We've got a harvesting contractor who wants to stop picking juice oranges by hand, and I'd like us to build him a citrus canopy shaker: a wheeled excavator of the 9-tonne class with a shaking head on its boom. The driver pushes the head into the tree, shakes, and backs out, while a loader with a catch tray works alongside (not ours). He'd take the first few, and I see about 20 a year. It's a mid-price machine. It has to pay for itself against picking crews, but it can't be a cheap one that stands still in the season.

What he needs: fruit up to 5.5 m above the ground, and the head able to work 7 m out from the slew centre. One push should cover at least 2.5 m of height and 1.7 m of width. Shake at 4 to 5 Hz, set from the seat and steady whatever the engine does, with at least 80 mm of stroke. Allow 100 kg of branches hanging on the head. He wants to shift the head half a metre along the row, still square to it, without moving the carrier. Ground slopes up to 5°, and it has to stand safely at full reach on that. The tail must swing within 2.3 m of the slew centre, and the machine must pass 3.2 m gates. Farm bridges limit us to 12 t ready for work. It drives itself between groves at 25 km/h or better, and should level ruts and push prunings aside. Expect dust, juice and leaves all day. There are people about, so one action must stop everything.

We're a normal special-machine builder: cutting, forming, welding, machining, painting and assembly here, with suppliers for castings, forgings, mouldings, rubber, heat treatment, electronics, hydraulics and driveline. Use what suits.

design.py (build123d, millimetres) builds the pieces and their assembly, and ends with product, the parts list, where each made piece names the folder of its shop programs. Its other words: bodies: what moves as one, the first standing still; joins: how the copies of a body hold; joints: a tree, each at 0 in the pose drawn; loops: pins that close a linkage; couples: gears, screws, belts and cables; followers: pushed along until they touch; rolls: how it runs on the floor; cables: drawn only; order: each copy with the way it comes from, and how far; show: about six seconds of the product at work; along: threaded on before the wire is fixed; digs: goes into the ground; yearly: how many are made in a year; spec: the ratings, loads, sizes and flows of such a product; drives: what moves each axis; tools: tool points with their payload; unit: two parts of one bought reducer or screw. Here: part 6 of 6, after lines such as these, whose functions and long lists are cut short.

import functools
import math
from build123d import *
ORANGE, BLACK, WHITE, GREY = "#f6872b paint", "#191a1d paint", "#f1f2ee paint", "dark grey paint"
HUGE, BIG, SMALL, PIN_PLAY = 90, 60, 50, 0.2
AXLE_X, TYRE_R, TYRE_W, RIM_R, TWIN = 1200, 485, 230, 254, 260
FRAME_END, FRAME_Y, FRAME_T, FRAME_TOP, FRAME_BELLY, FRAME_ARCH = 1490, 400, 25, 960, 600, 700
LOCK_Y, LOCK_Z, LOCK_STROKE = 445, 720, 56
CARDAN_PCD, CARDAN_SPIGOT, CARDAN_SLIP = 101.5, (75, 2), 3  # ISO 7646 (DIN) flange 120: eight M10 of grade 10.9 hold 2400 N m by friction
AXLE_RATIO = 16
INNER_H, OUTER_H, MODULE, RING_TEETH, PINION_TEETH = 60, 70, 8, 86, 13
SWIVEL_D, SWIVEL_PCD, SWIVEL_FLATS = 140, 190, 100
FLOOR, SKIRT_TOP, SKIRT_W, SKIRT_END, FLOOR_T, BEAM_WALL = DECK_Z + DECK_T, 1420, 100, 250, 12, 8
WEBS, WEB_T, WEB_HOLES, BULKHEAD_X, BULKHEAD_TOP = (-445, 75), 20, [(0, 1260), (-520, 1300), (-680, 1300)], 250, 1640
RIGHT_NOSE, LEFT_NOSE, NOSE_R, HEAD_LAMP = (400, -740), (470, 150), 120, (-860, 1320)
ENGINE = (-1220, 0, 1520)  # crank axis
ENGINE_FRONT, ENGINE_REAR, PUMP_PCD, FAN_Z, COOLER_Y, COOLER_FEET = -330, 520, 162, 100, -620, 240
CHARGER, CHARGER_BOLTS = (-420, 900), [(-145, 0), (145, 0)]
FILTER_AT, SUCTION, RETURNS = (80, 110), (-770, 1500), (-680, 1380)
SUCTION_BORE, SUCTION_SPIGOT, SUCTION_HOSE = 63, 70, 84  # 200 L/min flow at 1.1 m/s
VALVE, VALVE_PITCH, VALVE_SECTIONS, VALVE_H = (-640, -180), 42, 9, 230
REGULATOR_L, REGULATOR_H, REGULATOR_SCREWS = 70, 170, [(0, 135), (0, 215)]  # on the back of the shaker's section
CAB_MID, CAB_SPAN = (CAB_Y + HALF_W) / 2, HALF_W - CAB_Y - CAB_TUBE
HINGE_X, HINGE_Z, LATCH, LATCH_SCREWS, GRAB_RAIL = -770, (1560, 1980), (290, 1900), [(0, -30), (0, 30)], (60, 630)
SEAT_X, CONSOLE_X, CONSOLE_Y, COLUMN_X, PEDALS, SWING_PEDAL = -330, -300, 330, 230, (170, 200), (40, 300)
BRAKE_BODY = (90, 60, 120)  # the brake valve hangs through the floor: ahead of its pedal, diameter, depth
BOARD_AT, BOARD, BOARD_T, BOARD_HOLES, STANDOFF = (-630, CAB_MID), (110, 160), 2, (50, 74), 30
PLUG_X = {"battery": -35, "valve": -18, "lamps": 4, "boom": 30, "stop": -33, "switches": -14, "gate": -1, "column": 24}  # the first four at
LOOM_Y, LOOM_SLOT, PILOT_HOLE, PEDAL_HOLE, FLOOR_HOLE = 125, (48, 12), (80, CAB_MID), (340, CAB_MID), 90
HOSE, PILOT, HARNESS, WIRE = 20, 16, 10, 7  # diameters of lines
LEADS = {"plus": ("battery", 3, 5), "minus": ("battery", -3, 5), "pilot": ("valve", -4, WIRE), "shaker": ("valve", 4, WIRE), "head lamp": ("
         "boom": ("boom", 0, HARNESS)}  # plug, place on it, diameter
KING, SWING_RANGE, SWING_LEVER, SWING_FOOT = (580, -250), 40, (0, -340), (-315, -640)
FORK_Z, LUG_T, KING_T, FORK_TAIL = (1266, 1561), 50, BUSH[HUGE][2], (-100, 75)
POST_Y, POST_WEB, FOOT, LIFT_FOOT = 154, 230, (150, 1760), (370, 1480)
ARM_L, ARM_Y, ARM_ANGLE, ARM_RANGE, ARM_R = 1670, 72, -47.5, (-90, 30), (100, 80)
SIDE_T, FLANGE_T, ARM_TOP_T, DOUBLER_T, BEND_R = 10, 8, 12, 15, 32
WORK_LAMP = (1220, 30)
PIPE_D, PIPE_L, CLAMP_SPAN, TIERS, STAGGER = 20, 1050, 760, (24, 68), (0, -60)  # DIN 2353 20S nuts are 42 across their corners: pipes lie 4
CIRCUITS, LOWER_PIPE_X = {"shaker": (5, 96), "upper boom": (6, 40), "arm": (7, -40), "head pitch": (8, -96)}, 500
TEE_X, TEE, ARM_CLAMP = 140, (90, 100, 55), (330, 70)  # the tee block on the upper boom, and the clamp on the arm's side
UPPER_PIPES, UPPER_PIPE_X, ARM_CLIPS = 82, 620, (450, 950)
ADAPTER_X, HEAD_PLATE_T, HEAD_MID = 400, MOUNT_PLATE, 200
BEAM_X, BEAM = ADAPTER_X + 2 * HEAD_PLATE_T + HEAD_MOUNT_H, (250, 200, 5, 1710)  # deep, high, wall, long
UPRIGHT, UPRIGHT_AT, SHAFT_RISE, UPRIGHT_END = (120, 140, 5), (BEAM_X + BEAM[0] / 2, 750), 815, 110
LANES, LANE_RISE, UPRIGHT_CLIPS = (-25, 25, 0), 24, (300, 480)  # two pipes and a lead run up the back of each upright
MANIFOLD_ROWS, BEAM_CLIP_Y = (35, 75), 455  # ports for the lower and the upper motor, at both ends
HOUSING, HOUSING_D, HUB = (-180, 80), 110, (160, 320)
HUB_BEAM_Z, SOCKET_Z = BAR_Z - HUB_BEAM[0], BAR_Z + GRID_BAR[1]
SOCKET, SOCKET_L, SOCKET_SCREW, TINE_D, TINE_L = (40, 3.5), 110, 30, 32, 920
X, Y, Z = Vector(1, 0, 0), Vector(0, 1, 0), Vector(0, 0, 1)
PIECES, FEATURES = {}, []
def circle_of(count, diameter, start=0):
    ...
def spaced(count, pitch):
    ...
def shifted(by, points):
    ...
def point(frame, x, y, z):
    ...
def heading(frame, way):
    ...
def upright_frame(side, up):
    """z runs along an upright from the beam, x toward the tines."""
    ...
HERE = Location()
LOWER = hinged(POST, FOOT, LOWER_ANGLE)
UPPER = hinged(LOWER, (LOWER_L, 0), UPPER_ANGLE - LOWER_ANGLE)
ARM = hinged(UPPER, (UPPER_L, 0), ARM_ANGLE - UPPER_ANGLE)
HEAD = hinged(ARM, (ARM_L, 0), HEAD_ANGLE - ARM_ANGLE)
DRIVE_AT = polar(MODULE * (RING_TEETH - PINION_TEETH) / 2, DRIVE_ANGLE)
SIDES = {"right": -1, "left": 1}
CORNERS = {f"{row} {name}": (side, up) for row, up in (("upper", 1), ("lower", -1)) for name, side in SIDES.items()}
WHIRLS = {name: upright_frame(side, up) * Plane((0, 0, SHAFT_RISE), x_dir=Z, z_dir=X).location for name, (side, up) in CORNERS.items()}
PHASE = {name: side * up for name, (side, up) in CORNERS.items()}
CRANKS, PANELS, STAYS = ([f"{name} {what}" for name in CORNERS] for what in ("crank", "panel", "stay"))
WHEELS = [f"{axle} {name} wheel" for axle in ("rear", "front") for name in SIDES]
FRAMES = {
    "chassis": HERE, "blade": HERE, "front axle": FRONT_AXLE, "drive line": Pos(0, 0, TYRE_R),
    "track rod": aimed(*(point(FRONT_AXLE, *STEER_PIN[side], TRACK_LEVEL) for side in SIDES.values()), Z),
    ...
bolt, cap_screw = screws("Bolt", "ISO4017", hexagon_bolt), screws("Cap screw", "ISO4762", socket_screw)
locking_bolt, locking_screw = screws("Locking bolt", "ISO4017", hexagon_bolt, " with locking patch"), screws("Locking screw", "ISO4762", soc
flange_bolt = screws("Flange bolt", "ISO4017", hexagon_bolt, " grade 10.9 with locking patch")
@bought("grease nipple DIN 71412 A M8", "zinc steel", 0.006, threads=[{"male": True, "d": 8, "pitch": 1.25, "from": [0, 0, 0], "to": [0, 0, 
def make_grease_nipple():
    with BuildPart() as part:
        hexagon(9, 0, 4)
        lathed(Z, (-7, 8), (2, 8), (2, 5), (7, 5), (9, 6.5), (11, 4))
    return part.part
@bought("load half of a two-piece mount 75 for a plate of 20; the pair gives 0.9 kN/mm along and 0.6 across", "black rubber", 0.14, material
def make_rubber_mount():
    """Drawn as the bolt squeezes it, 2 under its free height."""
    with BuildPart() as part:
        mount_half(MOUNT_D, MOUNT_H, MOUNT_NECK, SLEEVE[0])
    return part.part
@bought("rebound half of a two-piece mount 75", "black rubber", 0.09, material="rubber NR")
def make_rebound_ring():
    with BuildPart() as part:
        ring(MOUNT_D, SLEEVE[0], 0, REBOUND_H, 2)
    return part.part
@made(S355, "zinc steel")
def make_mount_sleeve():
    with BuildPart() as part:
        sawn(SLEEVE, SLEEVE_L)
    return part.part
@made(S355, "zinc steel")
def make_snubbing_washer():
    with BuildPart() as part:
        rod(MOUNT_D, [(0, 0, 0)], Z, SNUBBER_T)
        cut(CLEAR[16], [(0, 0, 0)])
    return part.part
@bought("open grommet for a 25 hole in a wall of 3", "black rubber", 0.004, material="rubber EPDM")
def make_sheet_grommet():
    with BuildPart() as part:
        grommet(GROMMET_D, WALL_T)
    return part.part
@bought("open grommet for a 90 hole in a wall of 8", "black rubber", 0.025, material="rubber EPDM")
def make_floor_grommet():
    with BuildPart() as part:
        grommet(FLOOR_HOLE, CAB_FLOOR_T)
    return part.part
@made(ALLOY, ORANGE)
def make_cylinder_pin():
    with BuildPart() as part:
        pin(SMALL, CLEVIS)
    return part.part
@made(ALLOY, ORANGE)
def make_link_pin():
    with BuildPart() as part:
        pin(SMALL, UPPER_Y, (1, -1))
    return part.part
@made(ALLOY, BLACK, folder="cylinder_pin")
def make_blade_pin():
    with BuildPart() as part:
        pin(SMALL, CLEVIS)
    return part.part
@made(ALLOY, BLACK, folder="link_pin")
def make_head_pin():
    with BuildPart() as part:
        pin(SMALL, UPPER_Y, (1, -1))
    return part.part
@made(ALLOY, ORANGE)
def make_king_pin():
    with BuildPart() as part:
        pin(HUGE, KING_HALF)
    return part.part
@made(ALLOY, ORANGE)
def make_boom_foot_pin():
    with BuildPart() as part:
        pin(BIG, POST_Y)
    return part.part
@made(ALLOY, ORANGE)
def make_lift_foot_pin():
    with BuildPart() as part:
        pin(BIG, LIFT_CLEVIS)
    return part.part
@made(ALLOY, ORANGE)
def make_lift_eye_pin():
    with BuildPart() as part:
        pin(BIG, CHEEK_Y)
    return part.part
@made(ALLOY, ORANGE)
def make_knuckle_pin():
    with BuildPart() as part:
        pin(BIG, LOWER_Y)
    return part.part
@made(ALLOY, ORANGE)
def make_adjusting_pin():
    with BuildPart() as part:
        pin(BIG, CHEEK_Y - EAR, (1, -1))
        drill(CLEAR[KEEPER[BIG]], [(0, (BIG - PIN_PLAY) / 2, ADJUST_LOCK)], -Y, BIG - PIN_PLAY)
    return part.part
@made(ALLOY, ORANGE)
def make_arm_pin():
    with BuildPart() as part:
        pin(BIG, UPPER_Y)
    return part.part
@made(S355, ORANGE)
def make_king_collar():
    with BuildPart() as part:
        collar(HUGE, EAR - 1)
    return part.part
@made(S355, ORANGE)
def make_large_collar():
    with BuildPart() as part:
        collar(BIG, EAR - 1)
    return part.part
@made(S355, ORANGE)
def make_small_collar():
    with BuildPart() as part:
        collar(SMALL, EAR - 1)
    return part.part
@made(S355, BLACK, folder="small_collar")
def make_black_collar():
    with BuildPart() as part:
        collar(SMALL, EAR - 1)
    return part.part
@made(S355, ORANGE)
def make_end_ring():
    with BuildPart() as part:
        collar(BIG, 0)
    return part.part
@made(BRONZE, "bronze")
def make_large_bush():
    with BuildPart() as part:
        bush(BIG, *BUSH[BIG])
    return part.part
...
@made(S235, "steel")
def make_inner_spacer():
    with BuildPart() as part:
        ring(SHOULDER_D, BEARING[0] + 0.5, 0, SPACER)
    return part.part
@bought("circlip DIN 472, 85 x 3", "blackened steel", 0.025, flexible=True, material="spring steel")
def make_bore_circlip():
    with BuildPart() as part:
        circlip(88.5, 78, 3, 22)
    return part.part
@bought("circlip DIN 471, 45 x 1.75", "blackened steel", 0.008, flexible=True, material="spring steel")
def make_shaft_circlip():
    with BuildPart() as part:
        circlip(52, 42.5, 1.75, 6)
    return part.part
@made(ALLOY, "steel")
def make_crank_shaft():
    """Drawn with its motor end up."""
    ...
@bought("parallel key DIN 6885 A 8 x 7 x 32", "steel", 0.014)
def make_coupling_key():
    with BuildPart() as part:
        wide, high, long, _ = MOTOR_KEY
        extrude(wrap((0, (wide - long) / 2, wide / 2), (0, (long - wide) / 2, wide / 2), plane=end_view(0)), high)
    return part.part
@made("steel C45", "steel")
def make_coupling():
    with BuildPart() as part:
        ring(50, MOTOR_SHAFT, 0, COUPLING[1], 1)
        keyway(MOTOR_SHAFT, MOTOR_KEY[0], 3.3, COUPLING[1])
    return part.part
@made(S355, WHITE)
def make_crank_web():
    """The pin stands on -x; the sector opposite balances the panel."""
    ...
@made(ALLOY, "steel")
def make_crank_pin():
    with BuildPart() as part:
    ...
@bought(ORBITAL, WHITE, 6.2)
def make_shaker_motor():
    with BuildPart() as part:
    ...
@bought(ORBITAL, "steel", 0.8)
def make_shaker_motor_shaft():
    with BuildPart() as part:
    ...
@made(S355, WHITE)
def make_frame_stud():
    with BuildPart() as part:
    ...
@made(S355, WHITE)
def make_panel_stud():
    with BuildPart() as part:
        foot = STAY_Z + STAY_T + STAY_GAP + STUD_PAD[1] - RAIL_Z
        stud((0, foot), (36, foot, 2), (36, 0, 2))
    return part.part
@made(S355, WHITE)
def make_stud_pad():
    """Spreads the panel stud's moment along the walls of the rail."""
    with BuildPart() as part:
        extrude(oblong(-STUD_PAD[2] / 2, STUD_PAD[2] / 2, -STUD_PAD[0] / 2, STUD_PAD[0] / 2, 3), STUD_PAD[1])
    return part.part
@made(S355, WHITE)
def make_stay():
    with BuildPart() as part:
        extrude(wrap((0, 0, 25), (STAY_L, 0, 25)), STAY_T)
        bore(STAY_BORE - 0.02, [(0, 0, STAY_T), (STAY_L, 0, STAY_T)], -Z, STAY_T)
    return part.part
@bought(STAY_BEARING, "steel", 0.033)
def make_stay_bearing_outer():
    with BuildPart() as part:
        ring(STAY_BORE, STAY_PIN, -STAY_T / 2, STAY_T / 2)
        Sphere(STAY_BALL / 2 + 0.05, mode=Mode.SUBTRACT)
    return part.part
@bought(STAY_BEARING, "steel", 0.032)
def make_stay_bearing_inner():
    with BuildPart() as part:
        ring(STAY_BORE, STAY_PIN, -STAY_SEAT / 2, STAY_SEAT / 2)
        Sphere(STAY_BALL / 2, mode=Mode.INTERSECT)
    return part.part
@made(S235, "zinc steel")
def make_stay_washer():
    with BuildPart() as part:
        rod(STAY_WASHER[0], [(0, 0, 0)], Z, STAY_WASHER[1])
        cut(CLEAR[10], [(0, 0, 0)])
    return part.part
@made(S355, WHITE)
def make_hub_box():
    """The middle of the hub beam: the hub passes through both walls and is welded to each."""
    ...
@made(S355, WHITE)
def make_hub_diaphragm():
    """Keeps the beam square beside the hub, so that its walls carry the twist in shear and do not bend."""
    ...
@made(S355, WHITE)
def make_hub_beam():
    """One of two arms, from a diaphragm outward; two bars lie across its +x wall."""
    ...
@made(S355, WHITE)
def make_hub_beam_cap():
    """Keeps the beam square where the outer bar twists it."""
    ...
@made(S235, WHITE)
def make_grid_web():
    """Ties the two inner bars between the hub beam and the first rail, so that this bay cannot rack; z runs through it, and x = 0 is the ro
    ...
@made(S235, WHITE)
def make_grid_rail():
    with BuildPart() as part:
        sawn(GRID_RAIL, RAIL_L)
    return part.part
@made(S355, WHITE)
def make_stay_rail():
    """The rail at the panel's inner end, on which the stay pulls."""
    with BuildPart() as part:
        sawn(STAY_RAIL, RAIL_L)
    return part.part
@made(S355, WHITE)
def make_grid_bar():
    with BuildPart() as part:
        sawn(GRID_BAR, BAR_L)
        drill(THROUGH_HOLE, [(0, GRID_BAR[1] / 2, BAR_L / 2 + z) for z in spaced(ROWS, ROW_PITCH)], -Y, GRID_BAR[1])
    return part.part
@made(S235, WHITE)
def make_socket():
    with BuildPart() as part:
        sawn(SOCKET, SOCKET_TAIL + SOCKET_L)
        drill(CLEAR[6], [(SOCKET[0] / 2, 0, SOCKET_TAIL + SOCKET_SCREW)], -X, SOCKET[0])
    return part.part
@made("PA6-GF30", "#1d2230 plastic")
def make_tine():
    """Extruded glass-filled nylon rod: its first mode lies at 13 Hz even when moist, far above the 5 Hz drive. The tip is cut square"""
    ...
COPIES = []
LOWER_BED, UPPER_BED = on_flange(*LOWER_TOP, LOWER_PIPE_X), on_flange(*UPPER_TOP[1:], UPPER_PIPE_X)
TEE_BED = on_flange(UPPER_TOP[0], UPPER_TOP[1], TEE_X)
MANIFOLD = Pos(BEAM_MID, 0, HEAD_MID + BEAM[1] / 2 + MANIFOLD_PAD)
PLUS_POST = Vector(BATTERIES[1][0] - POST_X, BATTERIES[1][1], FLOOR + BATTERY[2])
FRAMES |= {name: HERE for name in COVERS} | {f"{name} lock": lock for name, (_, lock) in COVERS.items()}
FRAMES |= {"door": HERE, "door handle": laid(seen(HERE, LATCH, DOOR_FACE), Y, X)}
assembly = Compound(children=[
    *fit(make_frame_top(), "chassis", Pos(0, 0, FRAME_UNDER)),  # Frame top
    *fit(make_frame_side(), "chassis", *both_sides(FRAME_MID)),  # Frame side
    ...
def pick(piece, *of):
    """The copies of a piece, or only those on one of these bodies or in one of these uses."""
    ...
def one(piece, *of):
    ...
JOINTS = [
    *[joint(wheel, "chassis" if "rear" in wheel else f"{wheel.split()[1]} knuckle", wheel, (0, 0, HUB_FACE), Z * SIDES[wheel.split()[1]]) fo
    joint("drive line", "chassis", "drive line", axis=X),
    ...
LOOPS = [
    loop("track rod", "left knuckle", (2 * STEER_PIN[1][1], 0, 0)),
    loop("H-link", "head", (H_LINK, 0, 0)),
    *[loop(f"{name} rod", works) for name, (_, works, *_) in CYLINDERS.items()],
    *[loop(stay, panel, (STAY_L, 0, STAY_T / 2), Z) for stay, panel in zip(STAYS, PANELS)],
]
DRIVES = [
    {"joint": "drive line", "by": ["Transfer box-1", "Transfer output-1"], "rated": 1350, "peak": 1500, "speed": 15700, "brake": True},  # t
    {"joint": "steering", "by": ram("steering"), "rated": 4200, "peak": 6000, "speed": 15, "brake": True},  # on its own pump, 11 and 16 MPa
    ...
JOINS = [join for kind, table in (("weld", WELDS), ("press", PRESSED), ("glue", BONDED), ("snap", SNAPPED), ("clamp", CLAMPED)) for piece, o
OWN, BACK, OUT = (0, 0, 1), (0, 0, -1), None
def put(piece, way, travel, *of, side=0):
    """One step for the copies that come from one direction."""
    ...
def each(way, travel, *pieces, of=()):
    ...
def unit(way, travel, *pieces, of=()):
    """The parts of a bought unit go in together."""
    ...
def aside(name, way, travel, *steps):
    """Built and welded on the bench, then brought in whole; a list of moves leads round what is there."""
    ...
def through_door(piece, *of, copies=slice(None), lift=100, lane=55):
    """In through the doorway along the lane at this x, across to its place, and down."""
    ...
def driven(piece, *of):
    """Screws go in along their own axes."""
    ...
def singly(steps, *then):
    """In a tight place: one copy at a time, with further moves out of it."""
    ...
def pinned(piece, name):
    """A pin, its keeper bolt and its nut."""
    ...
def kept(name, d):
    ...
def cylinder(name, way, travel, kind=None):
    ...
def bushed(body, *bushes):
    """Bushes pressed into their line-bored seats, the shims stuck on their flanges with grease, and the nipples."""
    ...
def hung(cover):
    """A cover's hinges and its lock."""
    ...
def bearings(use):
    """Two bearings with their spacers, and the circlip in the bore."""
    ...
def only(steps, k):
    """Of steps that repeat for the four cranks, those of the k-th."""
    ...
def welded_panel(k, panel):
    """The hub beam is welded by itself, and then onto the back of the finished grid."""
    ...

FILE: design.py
UNDERCARRIAGE = [
    {"put": ["Frame top-1"]},
    *each(-Z, 650, "Frame side", "Frame rear", "Trunnion plate", "Gearbox plate", "Axle pad"), *put("Tower ring", Z, 50),
    *each(-X, 50, "Blade pivot lug", "Blade foot lug"), *put("Black collar", OWN, 30, "chassis"), *each(Y, 300, "Step arm", "Step side", "Step tread"),
    *unit(Z, 130, "Swivel housing", "Swivel spindle"), *driven("Bolt M12x35", "swivel"),
    *unit(OUT, 100, "Lock ram", "Lock plunger"), *driven("Bolt M16x40", "lock rams"),
    *aside("front axle", -Z, 450, unit(Z, 0, "Front axle", "Front axle input", "Right knuckle", "Left knuckle", "Front hub", "Track rod", "Steering barrel", "Steering rod"),
           put("Shim 90", OWN, 200, "chassis"), put("Trunnion bush", OWN, 200), put("Trunnion block", OWN, 200), put("Grease nipple", OWN, 12, "chassis"), put("Cardan shaft", BACK, 60)[:1]),
    *driven("Bolt M20x50", "trunnions"),
    *aside("rear axle", -Z, 350, unit(Z, 0, "Rear axle", "Rear axle input", "Rear hub"), put("Cardan shaft", BACK, 60)[1:]),
    *singly(driven("Bolt M20x50", "rear axle"), X * 270),
    # Both shafts are slid back on their splines while the box comes up beside them and across, then drawn onto its spigots.
    {"put": ["Transfer box-1", "Transfer output-1"], "path": [Y * 170, -Z * 450], "aside": {"Cardan shaft-1": X * CARDAN_SLIP, "Cardan shaft-2": -X * CARDAN_SLIP}},
    *driven("Bolt M16x45"), *singly(driven("Flange bolt M10x25")),
    *aside("blade", -X, 200, put("Blade beam", Z, 0), put("Mouldboard", -X, 50), put("Blade end", OUT, 50), put("Blade arm", X, 150), put("Blade eye lug", Z, 50), put("Black collar", OWN, 30, "blade"),
           bushed("blade", "Small bush"), put("Cutting edge", OWN, 30), driven("Bolt M12x40", "edge"), put("Lock nut M12", OWN, 22, "edge")),
    *[step for name in SIDES for step in pinned("Blade pin", f"{name} blade pivot")],
    *cylinder("blade", Z, 250), *pinned("Blade pin", "blade foot"), *pinned("Blade pin", "blade eye")[:-1], *singly(put("Lock nut M10", OWN, 0, "blade eye"), -Y * 50),
    *unit(Z, 420, "Tyre", "Rim", of=["inner"]), *unit(Z, 200, "Tyre", "Rim", of=["outer"]), *driven("Bolt M20x50", "wheels"),
    *unit(Z, 250, "Inner race", "Outer race"), *driven("Bolt M16x90", "chassis"),
]
HOUSE = [
    *aside("deck", Z, 200, put("Deck plate", Z, 0), put("Deck ring", -Z, 50), each(Z, 500, "Deck web", "Bulkhead"), put("King lug", X, 50), each(-Y, 50, "Swing lug", "Swing rib"), put("Small collar", OWN, 30, "house"), put("Tail plate", -X, 50),
           each(-Z, 50, "Right floor", "Left floor"), each(OUT, 50, "Side beam", "Left side beam"), each(X, 200, "Right nose", "Left nose"), each(Z, 150, "Tank beam", "Cab beam", "Front cab beam", "Cab pad"),
           put("Battery tray", Z, 50), bushed("house", "King bush")),
    # Before the slew drive goes in, the house is turned by hand, and each screw of the outer race is driven straight up through a hole in the frame's top.
    *[{"put": [c["name"]], "path": [-Z * 95, Vector(at).normalized() * 150]} for c, at in zip(pick("Cap screw M16x65"), OUTER_HOLES)], *put("Deck plug", Z, 30), *put("Head lamp", OWN, 80),
    *aside("counterweight", -X, 100, put("Counterweight", X, 0), put("Ballast plate", X, 110), driven("Locking bolt M16x120")), *driven("Bolt M20x60"),
    *unit(Z, 420, "Slew drive", "Slew pinion"), *driven("Flange bolt M16x40", "slew drive"),
    *cylinder("swing", X, 900), *pinned("Cylinder pin", "swing foot"),
    *put("Battery", Z, 300), *put("Battery bar", Z, 100), *driven("Bolt M8x200"), *put("Master switch", Z, 30), *put("Main valve", Z, 300), *driven("Bolt M12x35", "valve"), *put("Shaker regulator", -X, 30), *driven("Cap screw M6x80"),
    *put("Brake charger", Z, 300), *driven("Bolt M10x20", "charger"), *each(Z, 300, "Rubber mount", "Mount sleeve", of=["engine"]),
    *aside("power unit", Z, 400, unit(Z, 0, "Engine", "Fan", "Air cleaner", "Silencer"), put("Pump", OWN, 300), singly(driven("Bolt M12x40", "pump"))),
    *singly(each(Z, 30, "Rebound ring", "Snubbing washer", of=["engine"]), Z * 250), *singly(driven("Locking bolt M16x90", "engine"), Z * 250),
    {"put": ["Cooler-1"], "path": [-Y * 60, Z * 900]}, *[{"put": [c["name"]], "path": [Z * 40, X * math.copysign(65, c["place"].position.X - ENGINE[0]), Z * 900]} for c in pick("Bolt M10x20", "cooler")],
    *aside("intake", [-Y * 40, Z * 300], 0, put("Intake hose", Z, 0), put("Hose clip", OWN, 30)),
    *aside("oil tank", [-X * 25, Z * 300], 0, put("Oil tank floor", Z, 0), each(Z, 50, "Oil tank front", "Oil tank back", "Oil tank roof", "Oil breather", "Dipstick"), each(OWN, 30, "Suction port", "Return port", "Drain cock"),
           put("Hand rail pad", Z, 20, "oil tank"), put("Oil filter", Z, 610), driven("Locking bolt M8x20")),
    *driven("Bolt M10x16", "oil tank"),
    *aside("fuel tank", Z, 100, put("Fuel tank floor", Z, 0), each(Z, 420, "Fuel tank front", "Fuel tank back", "Fuel tank roof", "Fuel cap", "Fuel pickup"), put("Hand rail pad", Z, 20, "fuel tank")),
    *aside("right hood frame", [Z * 15, Y * 15, Z * 1000], 0, put("Hood front", Z, 0), each(-X, 50, "Right sill", "Right top rail"), put("Duct wall", -X, 700), put("Lock keeper", Z, 30, side=-1),
           put("Hood post", -Z, 50, side=-1), put("Post foot", -Z, 50, side=-1), put("Sheet grommet", OWN, 15, "hood")),
    *aside("left hood frame", [Z * 280, Y * 1100], 0, put("Fire wall", Z, 0), each(-X, 50, "Left sill", "Left top rail"), put("Lock keeper", Z, 30, side=1), put("Hood post", -Z, 50, side=1), put("Post foot", -Z, 50, side=1)),
    *put("Cap screw M8x16", Z, 60), *driven("Bolt M10x20", "posts"),
    *aside("hand rail", -Y, 300, put("Hand rail", Z, 0), put("Hand rail foot", -Z, 30)), *singly(driven("Bolt M10x20", "hand rail"), X * 45, -Y * 400),
    *put("Cooler baffle", Z, 1000), *driven("Button screw M6x12", "baffle"), *put("Tank door", -Y, 300),
    *aside("bonnet", Z, 100, put("Bonnet", Z, 0), each(-Z, 30, "Bonnet bow", "Hatch frame", "Intake spigot"), each(Z, 150, "Cowl cheek", "Cowl"),
           put("Filter hatch", Z, 20), driven("Button screw M6x10", "hatch"), put("Engine lid", Z, 30), hung("engine lid"), driven("Button screw M5x16", "engine lid")),
    *[step for name, side in (("cooler door", -1), ("pump door", 1)) for step in aside(name, [Z * 26, Y * side * 400], 0, put(name.capitalize(), Z, 0), hung(name)) + driven("Button screw M5x16", name)],
    *driven("Button screw M5x10"), *singly(driven("Bolt M8x16", "fuel tank"), Y * 60),
    *each(Z, 100, "Rubber mount", "Mount sleeve", of=["cab"]),
    *aside("cab", Z, 750, put("Cab floor", Z, 0), each(Z, 50, "Mount seat", "Cab hoop"), put("Cab right wall", -Y, 50), each(Y, 50, "Cab left wall", "Mirror", "Grab rail", "Hinge pin"), each(Z, 300, "Cab roof", "Roof eye"),
           put("Cab front", X, 100), put("Standoff", -Z, 35), each(Z, 20, "Floor grommet", "Loom seal"),
           each(OWN, 30, "Side gasket", "Side pane", "Front gasket", "Front pane", "Rear gasket", "Rear pane", "Cab buffer", of=["house"])),
    *[step for piece in ("Rebound ring", "Snubbing washer", "Locking bolt M16x90") for step in through_door(piece, "cab", lift=120)], *through_door("Relay board"), *through_door("Button screw M3x8"),
    *aside("board cover", [Z * 100, X * (55 - BOARD_AT[0]), Y * 1200], 0, put("Board cover", Z, 0), each(OWN, 20, "Cover end", "Blank cover end"), put("Sheet grommet", OWN, 15, "cover")), *through_door("Button screw M6x10", "cover"),
    *through_door("Pedal", copies=slice(None, None, -1)), *through_door("Steering column"), *through_door("Brake valve", lift=190),
    *through_door("Console", copies=slice(1), lane=-300), *put("Stop button", Z, 50), *through_door("Seat", lane=-300), *through_door("Console", copies=slice(1, 2), lane=-300), *put("Speed dial", Z, 50),
    *through_door("Bolt M8x16", "cab", lift=130),
    # The door is dropped onto its hinge pins standing open, and swung shut; the latch's cam goes in through the door's window, before the pane.
    {"group": "door", "steps": [*put("Cab door", Y, 0), *put("Door frame", -Y, 50), *put("Hinge eye", Y, 50), *put("Door seal", -Y, 50), *unit(Y, 50, "Latch body", "Latch handle"), *driven("Button screw M6x12", "latch")]},
    {"put": ["@door"], "turn": {"at": [*DOOR_AXIS, HINGE_Z[0]], "axis": Z, "angle": 90}, "path": [Z * 60, Y * 300]},
    *[{"put": [name], "path": [-Y * 60, -X * 80, Z * 500, -X * 300, Y * 300]} for name in ("Latch cam-1", one("Button screw M6x12", "cam"))], *each(Y, 50, "Side gasket", "Side pane", of=["door"]),
]
BOOM = [
    *aside("post", X, 250, put("Post web", Z, 0), each(-X, 50, "Post lever", "Post fork"), put("Post side", OUT, 50), put("Lift lug", X, 50), each(OWN, 30, "King collar", "Large collar", "Small collar", of=["post"])),
    *pinned("King pin", "king"), *pinned("Cylinder pin", "swing eye"),
    *aside("lower boom", heading(LOWER, X), 300, put("Lower boom bottom", Z, 0), put("Lower boom side", OUT, 50), each(Z, 350, "Lower foot baffle", "Lower mid baffle", "Lower boom top", "Group clamp"),
           put("Foot boss", OWN, 300), each(OUT, 50, "Knuckle doubler"), each(OWN, 110, "Spacer boss", "Cheek standoff", of=["lower boom"]), put("Outer cheek", OUT, 50), put("Large collar", OWN, 30, "lower boom"),
           bushed("lower boom", "Large bush"), put("Oil pipe", OWN, PIPE_L + 100, "lower boom"), put("Work lamp", OWN, 30), driven("Bolt M10x16", "lower boom")),
    *pinned("Boom foot pin", "boom foot"), *cylinder("lift", Z, 250), *pinned("Lift foot pin", "lift foot"),
    *aside("upper boom", heading(UPPER, X), 300, put("Upper boom top", Z, 0), put("Upper boom side", OUT, 50), each(-Z, 350, "Upper root baffle", "Upper lug baffle", "Upper end baffle", "Upper boom bottom"),
           each(Z, 50, "Arm cylinder lug", "Twin clamp", "Tee block", of=["upper boom"]), put("Knuckle boss", OWN, 250), put("Arm pivot doubler", OUT, 50), put("Adjusting boss", OWN, ADJUST_BOSS_L), each(OWN, 30, "Large collar", "Small collar", of=["upper boom"]),
           bushed("upper boom", "Large bush"), put("Oil pipe", OWN, PIPE_L + 100, "upper boom")),
    *pinned("Knuckle pin", "knuckle"), *[step for name in SIDES for step in cylinder(f"{name} adjusting", -Z, 250, "adjusting")], *pinned("Lift eye pin", "lift eye"),
    *put("Adjusting pin", OWN, 560), *kept("adjusting lock", BIG), *put("End ring", OWN, 40), *kept("adjusting eye", BIG),
    *aside("arm", heading(ARM, X), 450, put("Arm top", Z, 0), put("Arm side", OUT, 50), each(-Z, 400, "Arm root baffle", "Arm end baffle", "Arm bottom"), put("Arm bearing plate", Z, 400), each(OWN, 30, "Hose guide", "Twin clamp", of=["arm"]),
           each(OWN, 200, "Arm boss", "Link boss", "Small collar", of=["arm"]), bushed("arm", "Large bush", "Small bush")),
    *pinned("Arm pin", "arm pivot"), *cylinder("arm", Z, 200), *pinned("Cylinder pin", "arm foot"), *pinned("Cylinder pin", "arm eye"),
    *[step for name, side in SIDES.items() for step in aside(f"{name} side link", Y * side, 50, put("Side link", Y, 0, side=side), put("Small collar", OWN, 30, "side links", side=side))],
    *pinned("Link pin", "link pivot"),
    *aside("H-link", heading(FRAMES["H-link"], Z), 200, put("H link web", Z, 0), put("H link plate", OUT, 50), each(OWN, 200, "Fork boss", "Link boss", of=["H-link"]), bushed("H-link", "Small bush")),
    *cylinder("pitch", Z, 200), *pinned("Cylinder pin", "pitch foot"), *pinned("Link pin", "pitch eye"),
]
SHAKER = [
    *aside("adapter", heading(HEAD, X), 250, put("Adapter plate", X, 0), put("Adapter ear", -X, 50), put("Black collar", OWN, 30, "head")),
    *pinned("Head pin", "head pivot"), *pinned("Head pin", "head link"), *each(OWN, 110, "Head mount", "Head mount sleeve"),
    *aside("head frame", heading(HEAD, X), 100, put("Head beam", X, 0), put("Mount plate", -X, 50), each(OWN, 50, "Beam cap", "Upright shoe", "Upright", "Upright cap"), put("Frame stud", OWN, 140), each((-1, 0, 0), 80, "Right brace", "Left brace"),
           put("Bearing housing", BACK, 150), put("Manifold pad", Z, 20), each(OWN, 15, "Upright clip", "Beam clip")),
    *each(OWN, 50, "Head rebound ring", "Head snubbing washer"), *driven("Locking bolt M16x130"), *put("Manifold", Z, 50), *driven("Locking bolt M10x25", "head"), *bearings("shaft"),
    *[step for crank in CRANKS for step in aside(crank, heading(FRAMES[crank], Z), 200, put("Crank web", Z, 0, crank), each(OWN, 20, "Crank shaft", "Crank pin", of=[crank]), driven("Locking bolt M12x30", crank),
                                                 put("Coupling key", X, 15, crank))],
    *put("Shaft circlip", BACK, 120, "shaft"), *put("Coupling", BACK, 110),
    *unit(BACK, 75, "Shaker motor", "Shaker motor shaft"), *driven("Locking screw M12x35"),
    *[step for k, stay in enumerate(STAYS) for step in aside(stay, heading(FRAMES[stay], Z), 30, put("Stay", Z, 0, stay), only(unit(BACK, 20, "Stay bearing outer", "Stay bearing inner"), k))],
    *put("Stay washer", OWN, 20, "frame stud"), *driven("Locking bolt M10x20", "frame stud"),
    *[step for k, panel in enumerate(PANELS) for step in welded_panel(k, panel)],
    *put("Shaft circlip", OWN, 20, "hub"), *put("Stay washer", OWN, 20, "panel stud"), *driven("Locking bolt M10x20", "panel stud"),
    *put("Tine", OWN, SOCKET_L + 10), *driven("Cap screw M6x50"), *put("Lock nut M6", OWN, 14),
]
ORDER = UNDERCARRIAGE + HOUSE + BOOM + SHAKER


# Each line's end fittings, its clips, the spiral guard where it passes a plate, and the motors' case drains are left out
# Across each joint a line hangs free, and is as long as the far end of the joint's range asks.
BUNDLE_Z, ON_FLOOR, PAST_PIVOT, MANIFOLD_Z = 1790, FLOOR + 8, 185, MANIFOLD.position.Z + 50


def on(body, *corners, bed=HERE):
    """A fixed run of a line: its corners, in the body's frame."""
    return body, [point(FRAMES[body] * bed, *at) for at in corners]


on_lower, on_upper = functools.partial(on, "lower boom", bed=LOWER_BED), functools.partial(on, "upper boom", bed=UPPER_BED)


def line(d, *runs, finish="black rubber"):
    """Straights and bends of 3.2 diameters along each run; between two runs the line hangs free."""
    through = []
    for body, points in runs:
        ways = [(b - a).normalized() for a, b in zip(points, points[1:])]
        through.append([body, points[0], ways[0]])
        for at, a, b in zip(points[1:], ways, ways[1:]):
            leg = 3.2 * d * math.tan(math.radians(a.get_angle(b)) / 2)
            through += [[body, at - a * leg, a], [body, at + b * leg, b]]
        through.append([body, points[-1], ways[-1]])
    return {"d": d, "finish": finish, "through": through}


def into_port(name, side, *lead, x=PORT_X):
    """Into one side of a cylinder's valve block, from corners that are given from that port."""
    z = RAMS[name][1] / 2 + 20
    return on(f"{name} barrel", *[(x + along, side * (30 + out), z + rise) for along, out, rise in lead], (x, side * 30, z))


def onto_port(name, k, rise):
    """Down into port A (k = 0) or B (k = 1) on top of a cylinder's valve block."""
    return on(f"{name} barrel", *[(PORTS[k], 0, RAMS[name][1] / 2 + PORT_H + z) for z in (rise, 0)])


def riser(section, k, z):
    """Up from port A (k = 0) or B (k = 1) of a section of the main valve."""
    x = VALVE[0] + spaced(2, 90)[k]
    return (x, section_y(section), FLOOR + VALVE_H), (x, section_y(section), z)


def up_the_boom(y, tier, *lead, end=0):
    """Over the slew drive, in an arch over the post, in a slack loop down to the boom's foot, and along its back."""
    z, lift = TIERS[tier], 30 * tier
    return [on("house", *lead, (-200, KING[1] + y, BUNDLE_Z + lift), (220 - lift, KING[1] + y, BUNDLE_Z + lift), (160 - lift, KING[1] + y, BUNDLE_Z + lift + 100)),
            on("post", (-120, 0.6 * y, 2210 + lift), (-110, 0.6 * y, 2212 + lift)), on_lower((-470, y, z + 6 - 20 * tier), (-400, y, z), (end, y, z))]


def over_knuckle(y, tier, start=PIPE_L):
    """Off the end of a pipe on the lower boom, into the arch over the knuckle."""
    x, z = STAGGER[tier], TIERS[tier]
    return on_lower((start + x, y, z), (PIPE_L + x + 60, y, z), (PIPE_L + x + 120, y, z + 45))


def onto_upper(side, tier):
    """Round the arm cylinder's foot to a pipe on the upper boom."""
    x, z = STAGGER[tier], TIERS[tier]
    return on_upper((-380, side * 128, z + 120), (-270, side * 128, z + 35), (-140, side * UPPER_PIPES, z), (x, side * UPPER_PIPES, z))


def off_upper(side, tier):
    return [(PIPE_L + x, side * UPPER_PIPES, TIERS[tier]) for x in (STAGGER[tier], 40)]


def past_pivot(past, z, *lead):
    """Out beside the arm's pivot, where the arm's swing hardly changes a line's length."""
    return on_upper(*lead, (PIPE_L + 125, past, z), (PIPE_L + 190, 1.2 * past, TIERS[0] - 40))


def down_the_arm(past, y, z, *lead):
    """Past the arm's pivot on the left, through the guides, and in a loop under the tip to the manifold."""
    top = MANIFOLD_Z + 160
    return [past_pivot(past, z, *lead), on("arm", (90, past, -50), (160, past, -122), (330, y, -122), (1250, y, -110)),
            on("head", (100, past, -320), (ADAPTER_X - 100, past, -230), (ADAPTER_X - 100, past, top), (BEAM_MID, y, top), (BEAM_MID, y, MANIFOLD_Z + 50))]

def up_the_frame(name, k):
    """From an end of the manifold along the beam, round to the back of an upright, and along it through its clips."""
    (side, up), x, frame = CORNERS[name], LANES[k], upright_frame(*CORNERS[name])
    z, back, lane = MANIFOLD.position.Z + MANIFOLD_ROWS[up > 0], -UPRIGHT[0] / 2 - LANE_RISE, side * up * x
    turn = side * (BEAM_CLIP_Y + 100 + x)
    round_beam = [(BEAM_X - 30, turn, z), (BEAM_X - 30, turn, HEAD_MID - 130)] if up < 0 else [point(frame, back - 50, -side * 110 + lane, 110 - x)]
    return [(BEAM_MID + x, side * 90, z), (BEAM_MID + x, turn, z), *round_beam, point(frame, back, lane, UPRIGHT_CLIPS[0] - 80), point(frame, back, lane, UPRIGHT_CLIPS[1] + 50)]


def to_motor(name, k):
    """The hose from the end of a pipe to a port of its motor."""
    y, port = -PHASE[name] * LANES[k], HOUSING[0] - 78
    start, back = UPRIGHT_CLIPS[1] + 50 - SHAFT_RISE, -UPRIGHT[0] / 2 - LANE_RISE
    return [point(WHIRLS[name], *at) for at in ((start, y, back), (start + 50, y, back), (-120, y, port), (-42, y, port))]


def from_plug(lead, z):
    """From a plug at the board's left end, down through the seal in the cab floor."""
    plug, pin, _ = LEADS[lead]
    x, y = BOARD_AT[0] + PLUG_X[plug] + pin, BOARD_AT[1] + LOOM_Y
    return (x, BOARD_AT[1] + BOARD[1] / 2 - 3, PLUG_Z), (x, y, PLUG_Z), (x, y, z)


def into_cab(plug, k):
    """From a plug at the board's right end, out through the grommet in its cover."""
    (dx, dz), y = circle_of(4, 10.5, 135)[k], BOARD_AT[1] - BOARD[1] / 2
    x = BOARD_AT[0] + PLUG_X[plug]
    return (x, y + 3, PLUG_Z), (x, y - 12, PLUG_Z), *[(BOARD_AT[0] + dx, BOARD_AT[1] - COVER_HALF + dy, PLUG_Z + dz) for dy in (22, -40 - 8 * k)]


def to_web(lead, hole, dx, dz):
    """From a plug, under the cab and through a hole in the left web."""
    x, z = WEB_HOLES[hole][0] + dx, WEB_HOLES[hole][1] + dz
    return *from_plug(lead, z), (x, 300, z), (x, 48, z)


def to_regulator(k, *lead):
    """On through the left web, up behind the main valve, and down into the plug of the shaker's regulator."""
    (x, _, z), plug = lead[-1], REGULATOR_AT + (-REGULATOR_L / 2 - 12 + 24 * k, 0, REGULATOR_SCREWS[0][1] - 15 + REGULATOR_H)
    return on("house", *lead, (x, 36, z), (plug.X, 36, z), (plug.X, 36, plug.Z + 40), plug + Z * 40, plug)


def pilot_sleeve(section, *lead):
    """From a control down through the cab floor at the last corner of lead, through the left web, and to the pilot ports in the cap of a spool.
    A sleeve holds four lines: pilot oil from the pilot solenoid, its return, and one line to each end of the spool."""
    dx, dz = circle_of(8, 76, 280)[section - (section > CIRCUITS["shaker"][0])]
    x, z, (x0, y0, _) = WEB_HOLES[1][0] + dx, WEB_HOLES[1][1] + dz, lead[-1]
    cap, trunk, low = (VALVE[0] + 150, section_y(section), FLOOR + 90), -405 + dx / 2, min(z, 1290)
    end = [(x, cap[1] + 16, z)] if section == 0 else [(x, 52, z), (trunk, 46, z), (trunk, *cap[1:]), cap]
    return on("house", *lead, (x0, y0, low), (x, min(y0, 330), z), *end)


def from_console(side, k):
    """Out of the front of a console's post, to the grommet before it."""
    (x, y), (dx, dy) = CONSOLE_HOLES[side > 0], circle_of(3, 40)[k]
    return (CONSOLE_X + 35, y + dy, 1560 + dx), (x + dx, y + dy, 1560 + dx)


def to_swivel(x, z, *lead):
    """Under the cab and through the left web to the rotary joint."""
    return on("house", *lead, (*lead[-1][:2], z), (x, 300, z), (x, SWIVEL_FLATS / 2, z))


def from_column(y, z, x):
    """Out of the back of the column, to the grommet behind it."""
    return (COLUMN_X - 28, CAB_MID + y, z), (PILOT_HOLE[0] + x, CAB_MID + y, z)


def under_brake(k):
    return *shifted(BRAKE_AT, circle_of(4, 36, 45))[k], CAB_BASE - BRAKE_BODY[2]


def from_front(k, z, start, low):
    """From the front of the column, or of the pedal at start, down through the cab's floor to the level low."""
    x, y = shifted(PEDAL_HOLE, circle_of(6, 56, 30))[k]
    lead = [(PEDALS[0] + 30, start, z), (x, start, z)] if start else [(COLUMN_X + 28, y, z)]
    return *lead, (x, y, z), (x, y, low)


def to_tank(k, *lead):
    """From under the cab, behind the fire wall, over both webs, and into one of the tank's return ports."""
    x, y, z, port = -885 - 18 * k, -482 - 18 * k, RETURNS[1], RETURNS_AT + (RETURN_PORTS[1 - k], 20, 0)
    return on("house", *lead, (x, *lead[-1][1:]), (x, lead[-1][1], z), (x, y, z), (port.X, y, z), port)


# Sections of the main valve and what works them: 0 travel, right pedal; 1 blade, right lever; 2 slew, left joystick; 3 boom swing, outer pedal; 4 lower boom, right joystick;
# 5 shaker, its regulator; 6 upper boom, left lever; 7 arm, left joystick; 8 head pitch, right joystick
CONSOLE_SECTIONS = {-1: (1, 4, CIRCUITS["head pitch"][0]), 1: (2, CIRCUITS["upper boom"][0], CIRCUITS["arm"][0])}
COLUMN_Y = {name: y for name, (_, y) in CIRCUITS.items()}
on_tee = functools.partial(on, "upper boom", bed=TEE_BED)
HOSES = [
    line(SUCTION_HOSE, on("house", SUCTION_AT + Y * 40, (SUCTION[0], -400, SUCTION[1]), (-915, -120, 1500), (-915, 350, 1500), (-882, 690, 1500), (-1133, 740, 1500))),  # suction, over the port's spigot
    line(28, on("house", (-1220, 740, 1625), (-1220, 740, 1730), (-855, 740, 1730), (-855, 5, 1730), (-855, 5, 1330), (-720, 5, 1330))),  # pressure
    line(28, on("house", (-720, -365, 1330), (-965, -365, 1330), (-965, COOLER_Y + 80, 1330))),  # return, to the cooler
    line(28, on("house", (-935, COOLER_Y, 1920), (-800, COOLER_Y, 1920), (-720, -680, 1925), (-620, -680, 1925))),  # and on to the filter
    *[line(45, on("house", (x, ENGINE_FRONT, z), (x, COOLER_Y + 80, z))) for x, z in ((-1220, 1920), (-1290, 1320))],  # coolant
    line(PILOT, on("house", (FUEL_DRAW[0], FUEL_DRAW[1] + 14, FUEL_WAY[1]), (FUEL_DRAW[0], *FUEL_WAY), (-880, *FUEL_WAY), (-880, -200, 1760), (-1105, -200, 1760))),  # fuel feed and return in one sleeve
    line(14, on("house", (-1220, 860, 1575), (-1220, 860, 1640), (-848, 860, 1640), (-848, 90, 1640), (-790, -60, 1640), (-790, -60, 1330), (-728, -60, 1330))),  # pilot supply
    *[line(14, on("house", *from_front(k, 1560, 0, z), (-600, 560, z), (ENGINE[0], 560, z), (ENGINE[0], y, z), (ENGINE[0], y, 1465))) for k, y, z in ((2, 885, 1200), (3, 830, 1225))],  # steering supply, return
    # Service brakes: the gear pump charges two accumulators, and each feeds one axle through its own half of the brake valve
    line(PILOT, on("house", (ENGINE[0] - 55, 860, 1520), (-1340, 860, 1520), (-1340, 860, 1260), (-1340, 590, 1260), (-640, 590, 1215), (CHARGER[0] - 60, 700, 1200), (CHARGER[0] - 60, CHARGER[1] - 40, 1200))),  # supply and return in one sleeve
    *[line(12, on("house", (CHARGER[0] + 120, CHARGER[1] + y, 1210), (-150, CHARGER[1] + y, 1210), (*under_brake(k)[:2], 1210), under_brake(k))) for k, y in ((0, 18), (3, -18))],
    *[line(12, to_swivel(x, 1270, under_brake(k))) for k, x in ((1, 0), (2, 24))],
    line(12, to_tank(0, (*BRAKE_AT, CAB_BASE - BRAKE_BODY[2]), (*BRAKE_AT, ON_FLOOR), (-250, 530, ON_FLOOR))),  # the brake valve lets both circuits off to the tank
    # The column's valves for parking brake, gear shift and axle lock have standing pilot pressure, taken ahead of the pilot solenoid, and a drain of their own
    line(12, on("house", *from_front(1, 1590, 0, ON_FLOOR), (-100, 505, ON_FLOOR), (-780, 505, ON_FLOOR), (-780, 505, 1295), (-1120, 505, 1295), (-1120, 860, 1295), (-1120, 860, 1520), (ENGINE[0] + 55, 860, 1520))),
    line(12, to_tank(1, (COLUMN_X + 32, CAB_MID, 1520), (*PEDAL_HOLE, 1520), (*PEDAL_HOLE, ON_FLOOR), (-100, 480, ON_FLOOR))),
    line(10, on("house", (-728, -102, 1330), (-790, -102, 1330), (-790, -102, 1668), (-848, 90, 1668), (-848, 772, 1668), (ENGINE[0], 772, 1668), (ENGINE[0], 772, 1625))),  # load signal, to the pump's regulator
    line(12, on("house", *from_front(5, 1620, 0, 1260), (-24, 300, 1270), (-24, SWIVEL_FLATS / 2, 1270))),  # axle lock
    *[line(14, to_swivel(y, 1246, *from_column(y, 1560, 0))) for y in (-12, 12)],  # steering
    *[line(12, to_swivel(y, 1222, *from_column(y, 1600, -22))) for y in (-12, 12)],  # gear shift, parking brake
    line(PILOT, pilot_sleeve(0, *from_front(4, 1490, CAB_MID - PEDALS[1], 0)[:-1])),
    line(PILOT, pilot_sleeve(3, (SWING_PEDAL[0], SWING_PEDAL[1] + 35, 1500), (SWING_PEDAL[0], 520, 1520), (PILOT_HOLE[0], CAB_MID - 31, 1520))),
    *[line(PILOT, pilot_sleeve(section, *from_console(side, k))) for side, sections in CONSOLE_SECTIONS.items() for k, section in enumerate(sections)],
    *[line(28, on("house", *riser(0, k, z), (x, -8, z), (x, -8, SWIVEL_TOP))) for k, (x, z) in enumerate(((25, 1560), (-25, 1500)))],  # travel
    *[line(PILOT, on("house", *riser(1, k, z), (x, -38, z), (x, -38, SWIVEL_TOP))) for k, (x, z) in enumerate(((18, 1520), (-18, 1470)))],  # blade
    *[line(HOSE, on("house", *riser(2, k, z), (-470, section_y(2), z), (-350, y, z), (DRIVE_AT[0] - 85, y, z))) for k, (y, z) in enumerate(((-223, 1690), (-283, 1645)))],  # slew
    line(12, on("house", (VALVE[0] + 88, section_y(2), 1370), (-320, section_y(2), 1370), (-320, DRIVE_AT[1], 1550), (DRIVE_AT[0] - 82, DRIVE_AT[1], 1550))),  # slew brake release
    *[line(PILOT, on("house", *riser(3, k, z), (x, section_y(3), z), (x, -900, z), (x, -900, FORK_Z[0]), (x + 60, -930, FORK_Z[0])), onto_port("swing", 1 - k, 20)) for k, (x, z) in enumerate(((-385, 1510), (-410, 1465)))],  # boom swing
    *[line(HOSE, on("house", *riser(4, k, 1750), (-420, KING[1] + side * 135, 1750), (200, KING[1] + side * 135, 1750), (195, KING[1] + side * 135, 1825)),
           on("post", (-20, side * 85, 1790), (-20, side * 112, 1645), (290, side * 112, 1645), (290, side * 128, 1490), (LIFT_FOOT[0], side * 128, LIFT_FOOT[1])),
           into_port("lift", -side, (0, 90, 0), (0, 80, 0))) for k, side in enumerate(SIDES.values())],  # lift cylinder, by way of its foot pin's axis
    *[line(HOSE, *up_the_boom(y, k, *riser(section, k, BUNDLE_Z + 50 - 10 * k), end=STAGGER[k])) for section, y in CIRCUITS.values() for k in (0, 1)],
    # Upper boom: pipe A goes to port A of both cylinders and pipe B to port B of both, through the tee block
    *[line(HOSE, over_knuckle(COLUMN_Y["upper boom"], k), on_tee(*[(PORTS[k] - PORT_X, 0, TEE[2] + z) for z in (20, 0)])) for k in (0, 1)],
    *[line(PILOT, on_tee(*[(PORTS[k] - PORT_X + x, side * y, TEE[2] / 2 - z) for x, y, z in ((0, TEE[1] / 2, 0), (0, 110, 0), (0, 150, -35))]), onto_port(f"{name} adjusting", k, 20)) for name, side in SIDES.items() for k in (0, 1)],
    *[line(HOSE, over_knuckle(COLUMN_Y["arm"], k), into_port("arm", 1 - 2 * k, (-130, 75, 55), (0, 75, 0))) for k in (0, 1)],
    *[line(HOSE, over_knuckle(COLUMN_Y[name], k), onto_upper(side, k)) for name, side in (("head pitch", -1), ("shaker", 1)) for k in (0, 1)],
    *[line(HOSE, past_pivot(-PAST_PIVOT - 25 * k, TIERS[k], *off_upper(-1, k)),
           on("arm", (90, -PAST_PIVOT - 25 * k, -50), (150, -PAST_PIVOT - 25 * k, -90), (ARM_CLAMP[0], -ARM_Y - FLANGE_T - TIERS[k], -90), (ARM_CLAMP[0], -ARM_Y - FLANGE_T - TIERS[k], ARM_CLAMP[1] + 60)),
           into_port("pitch", -1, (40, 130, 0), (0, 70, 0), x=PORTS[1 - k])) for k in (0, 1)],  # head pitch
    *[line(HOSE, *down_the_arm(PAST_PIVOT + 25 * k, 60 * k - 30, TIERS[k], *off_upper(1, k))) for k in (0, 1)],  # shaker feed and return
    *[line(PILOT, on("head", *up_the_frame(name, k)), finish=WHITE) for name in CORNERS for k in (0, 1)],  # steel pipes
    *[line(PILOT, on("head", *to_motor(name, k))) for name in CORNERS for k in (0, 1)],
    line(12, on("arm barrel", *[(RAMS["arm"][3] - x, 0, RAMS["arm"][1] / 2 + z) for x, z in ((400, 28), (320, 90), (92, 90), (92, PORT_H - 3))])),  # the loop to the arm cylinder's rod end
    *[line(12, on(f"{name} adjusting barrel", *[(x, 0, RAMS[f"{name} adjusting"][1] / 2 + z) for x, z in ((400, 28), (490, 85), (660, 85), (750, 28))])) for name in SIDES],  # and those of the adjusting cylinders
    *[line(28, on("chassis", (60, side * 35, 890), (365, side * 35, 890), (365, side * 35, TYRE_R + TRAVEL_MOTOR_Z + 70))) for side in SIDES.values()],  # below the rotary joint: travel motor
    *[line(12, on("chassis", (x, 0, FRAME_TOP - 115), (x, 0, TYRE_R + 340))) for x in (-30, 30)],  # gear shift, parking brake
    *[line(PILOT, on("chassis", (-30, side * 63, 865), (-30, side * 250, 865), (-1520, side * 250, 865)), into_port("blade", -side, (0, 40, 0))) for side in SIDES.values()],
    *[line(14, on("chassis", (30, -63, z), (30, -240, z), (980, -240, z - 30), (1010, -240, z - 5)), on("steering barrel", (x, 60, -46), (x, 18, -46))) for x, z in ((100, 865), (120, 890))],
    line(12, on("chassis", (30, 63, 860), (30, 228, 835), (-AXLE_X, 228, 835), (-AXLE_X, 228, TYRE_R + 65))),  # rear brakes
    line(12, on("chassis", (30, 63, 890), (30, 235, 890), (990, 240, 850), (1020, 240, 865)), on("front axle", (0, 240, 150), (0, 240, 65))),  # front brakes
    *[line(12, on("chassis", (0, side * 70, 915), (0, side * 272, 915), (850, side * 272, 850), (1000, side * 272, 850), (1000, side * LOCK_Y, 850), (AXLE_X - 45, side * LOCK_Y, 850))) for side in SIDES.values()],
]
# Supply: two 12 V batteries in series and the 55 A alternator give 24 V; the starter takes 400 A on 50 mm2, behind the master switch, just inside the pump door.
# Fed through that switch's 15 A fuse, the relay board has three rails:
#   F1, 5 A: relay K1 feeds the pilot solenoid (1.2 A), and after it relay K2 the shaker's flow regulator (1.2 A), both on the main valve; the speed dial gives the regulator its set point
#   F2, 7.5 A: relay K3 feeds the head lamp (55 W) and the work lamp (70 W), each on its own twin-core lead
#   F3, 3 A: the key switch, and only through it every relay coil, the monitor, the fuel solenoid (0.5 A) and the four speed pickups: with the key out, nothing draws current
# The pickups' four signals come down the six-core boom harness, cross the board, and go up the column's lead to the monitor.
# The stop button's two contacts feed K4, which holds itself and feeds the fuel solenoid and, through the gate switch, K1. A stop halts the engine and takes pilot pressure off, so that every spool centres and
# the slew brake closes; only the key's start position arms K4 again. K2 needs the held shaker switch as well. All motors and cylinders are hydraulic, on the hoses above; the engine drives the fan.
WIRES = [
    line(14, on("house", (-885, 715, 1368), (-885, 715, 1420), (-885, 905, 1420), (-885, 905, 1368))),  # battery link
    line(14, on("house", (-1065, 715, 1368), (-1065, 715, 1420), (-1065, 508, 1420))),  # earth, to the flywheel housing
    line(14, on("house", PLUS_POST + Z * 40, (-1065, 905, 1440), (-990, 800, 1440), (-990, 560, 1440), (-990, 460, 1500), (-990, 350, 1500)), finish="red plastic"),  # starter
    line(5, on("house", *from_plug("plus", 1270), (-815, 945, 1270), (-815, 945, 1378), PLUS_POST + (22, 40, 28)), finish="red plastic"),  # the board's 24 V
    line(5, on("house", *from_plug("minus", 1255), (-815, 755, 1255), (-815, 755, 1385), (-1010, 755, 1385), (-1058, 720, 1360))),  # and its 0 V
    line(HARNESS, on("house", *from_front(0, 1620, 0, 1185), (365, 585, 1185), (-700, 250, 1185), (-1025, 250, 1185), (-1025, 250, 1445))),  # engine harness: starter relay, fuel solenoid, senders
    line(WIRE, on("house", *to_web("pilot", 2, -12, -15)[:-1], (WEB_HOLES[2][0] - 12, VALVE[1] + 200, WEB_HOLES[2][1] - 15))),  # pilot solenoid
    line(WIRE, to_regulator(0, *to_web("shaker", 2, 12, -32)[:-1])),
    line(WIRE, to_regulator(1, (CONSOLE_X + 35, CONSOLE_HOLES[1][1], 1520), (*CONSOLE_HOLES[1], 1520), (*CONSOLE_HOLES[1], 1345), (-260, CONSOLE_HOLES[1][1], 1345), (-420, 700, 1345), (-660, 300, 1345), (WEB_HOLES[2][0] - 22, 200, WEB_HOLES[2][1] + 8))),  # speed dial, three cores
    line(WIRE, on("house", *to_web("head lamp", 1, 0, 0)[:-1], (WEB_HOLES[1][0], -470, WEB_HOLES[1][1]), (-484, -520, 1345), (100, -520, 1345), (240, *HEAD_LAMP), (RIGHT_NOSE[0] - 70, *HEAD_LAMP))),  # head lamp
    line(HARNESS, *up_the_boom(4, 0, *to_web("boom", 2, 20, 15), (WEB_HOLES[2][0] + 20, 48, 1870), (-400, KING[1] + 4, 1870), end=PIPE_L - 100), over_knuckle(4, 0, PIPE_L - 80),
         *down_the_arm(PAST_PIVOT - 18, 0, 45, (-420, 106, 125), (-250, 106, 20), (-100, 55, 8), (PIPE_L - 60, 55, 8), (PIPE_L + 20, 55, 45))),  # boom harness
    line(WIRE, *up_the_boom(-5, 0, *to_web("work lamp", 2, 0, 15), (WEB_HOLES[2][0], 48, 1885), (-400, KING[1] - 5, 1885), end=540),
         on_lower((560, -5, TIERS[0]), (600, -5, TIERS[0]), (600, -5, 95), (600, -190, 95), (600, -190, 20), (WORK_LAMP[0] - 45 - LOWER_PIPE_X, -190, 20))),  # work lamp
    *[line(WIRE, on("head", *up_the_frame(name, 2), *[point(WHIRLS[name], *at) for at in ((-100, 100, HOUSING[0] - 35), (0, 100, HOUSING[0] - 35), (0, 65, HOUSING[0] - 35))])) for name in CORNERS],  # speed pickups
    *[line(WIRE, on("house", *into_cab(plug, k), (CONSOLE_X - 120, CONSOLES[0][1], 1500 + 10 * k), (CONSOLE_X - 35, CONSOLES[0][1], 1500 + 10 * k))) for k, plug in enumerate(("stop", "switches"))],
    line(WIRE, on("house", *into_cab("gate", 2), (-540, 434, 1530), (-540, 900, 1530), (CONSOLE_X - 120, CONSOLES[1][1], 1530), (CONSOLE_X - 35, CONSOLES[1][1], 1530))),
    line(WIRE, on("house", *into_cab("column", 3), (-40, 426, 1480), (150, 600, 1680), (COLUMN_X - 28, CAB_MID - 15, 1680))),  # key switch and monitor
]
CABLES = HOSES + WIRES

SHAKE = {crank: 1440 for crank in CRANKS}

product = {
    "name": "Citrus canopy shaker on a 9 t wheeled excavator",
    "yearly": 20,
    "pieces": PIECES,
    "bodies": {body: [c["name"] for c in COPIES if c["body"] == body] for body in FRAMES},
    "joins": JOINS,
    "joints": JOINTS,
    "loops": LOOPS,
    "drives": DRIVES,
    "couples": [
        {"follows": "slew pinion", "drive": "slew", "ratio": -RING_TEETH / PINION_TEETH, "between": ["Slew pinion-1", "Inner race-1"]},
        # The front wheels are driven too, through the universal joints of their axle; these and both differentials are left out
        *[{"follows": wheel, "drive": "drive line", "ratio": 1 / AXLE_RATIO, "between": [one("Rear hub", wheel), "Rear axle input-1"], "unit": True} for wheel in WHEELS[:2]],
    ],
    # Pilot pressure, not a spring, keeps each plunger on the axle
    "followers": [{"joint": f"{name} lock ram", "between": [f"Lock plunger-{k}", "Front axle-1"], "toward": -1} for k, name in enumerate(SIDES, 1)],
    "rolls": {"along": [1, 0, 0], "wheels": [[wheel, *(c["name"] for c in pick("Tyre", wheel))] for wheel in WHEELS], "driven_by": WHEELS[0]},
    # The head itself is the arm's payload; the branches add about 100 kg at the tines.
    "tools": [{"on": "Head beam-1", "at": point(HEAD, UPRIGHT_AT[0] + SOCKET_Z + TINE_L, 0, HEAD_MID), "payload_kg": 100}],
    "digs": ["Cutting edge-1", "Mouldboard-1", "Blade end-1", "Blade end-2"],
    "cables": CABLES,
    "order": ORDER,
    "show": [
        {"move": {"lower boom": 30, "upper boom": 15, "arm": -25, "head pitch": -20, "blade": 5}, "seconds": 1.5},
        {"move": {"drive line": 1440, "slew": 30, "boom swing": 10}, "seconds": 1.2},
        {"move": {"lower boom": 14, "upper boom": 25, "arm": 20, "head pitch": -65, "blade": -12}, "seconds": 1.3},
        {"move": SHAKE, "seconds": 2, "steady": True},
        {"move": {"lower boom": 0, "upper boom": 0, "arm": 0, "head pitch": 0, "slew": 0, "boom swing": 0, "blade": 0, "steering": 20}, "seconds": 1.5},
    ],
    "spec": {"grams": 9_200_000, "volts": 24},
}
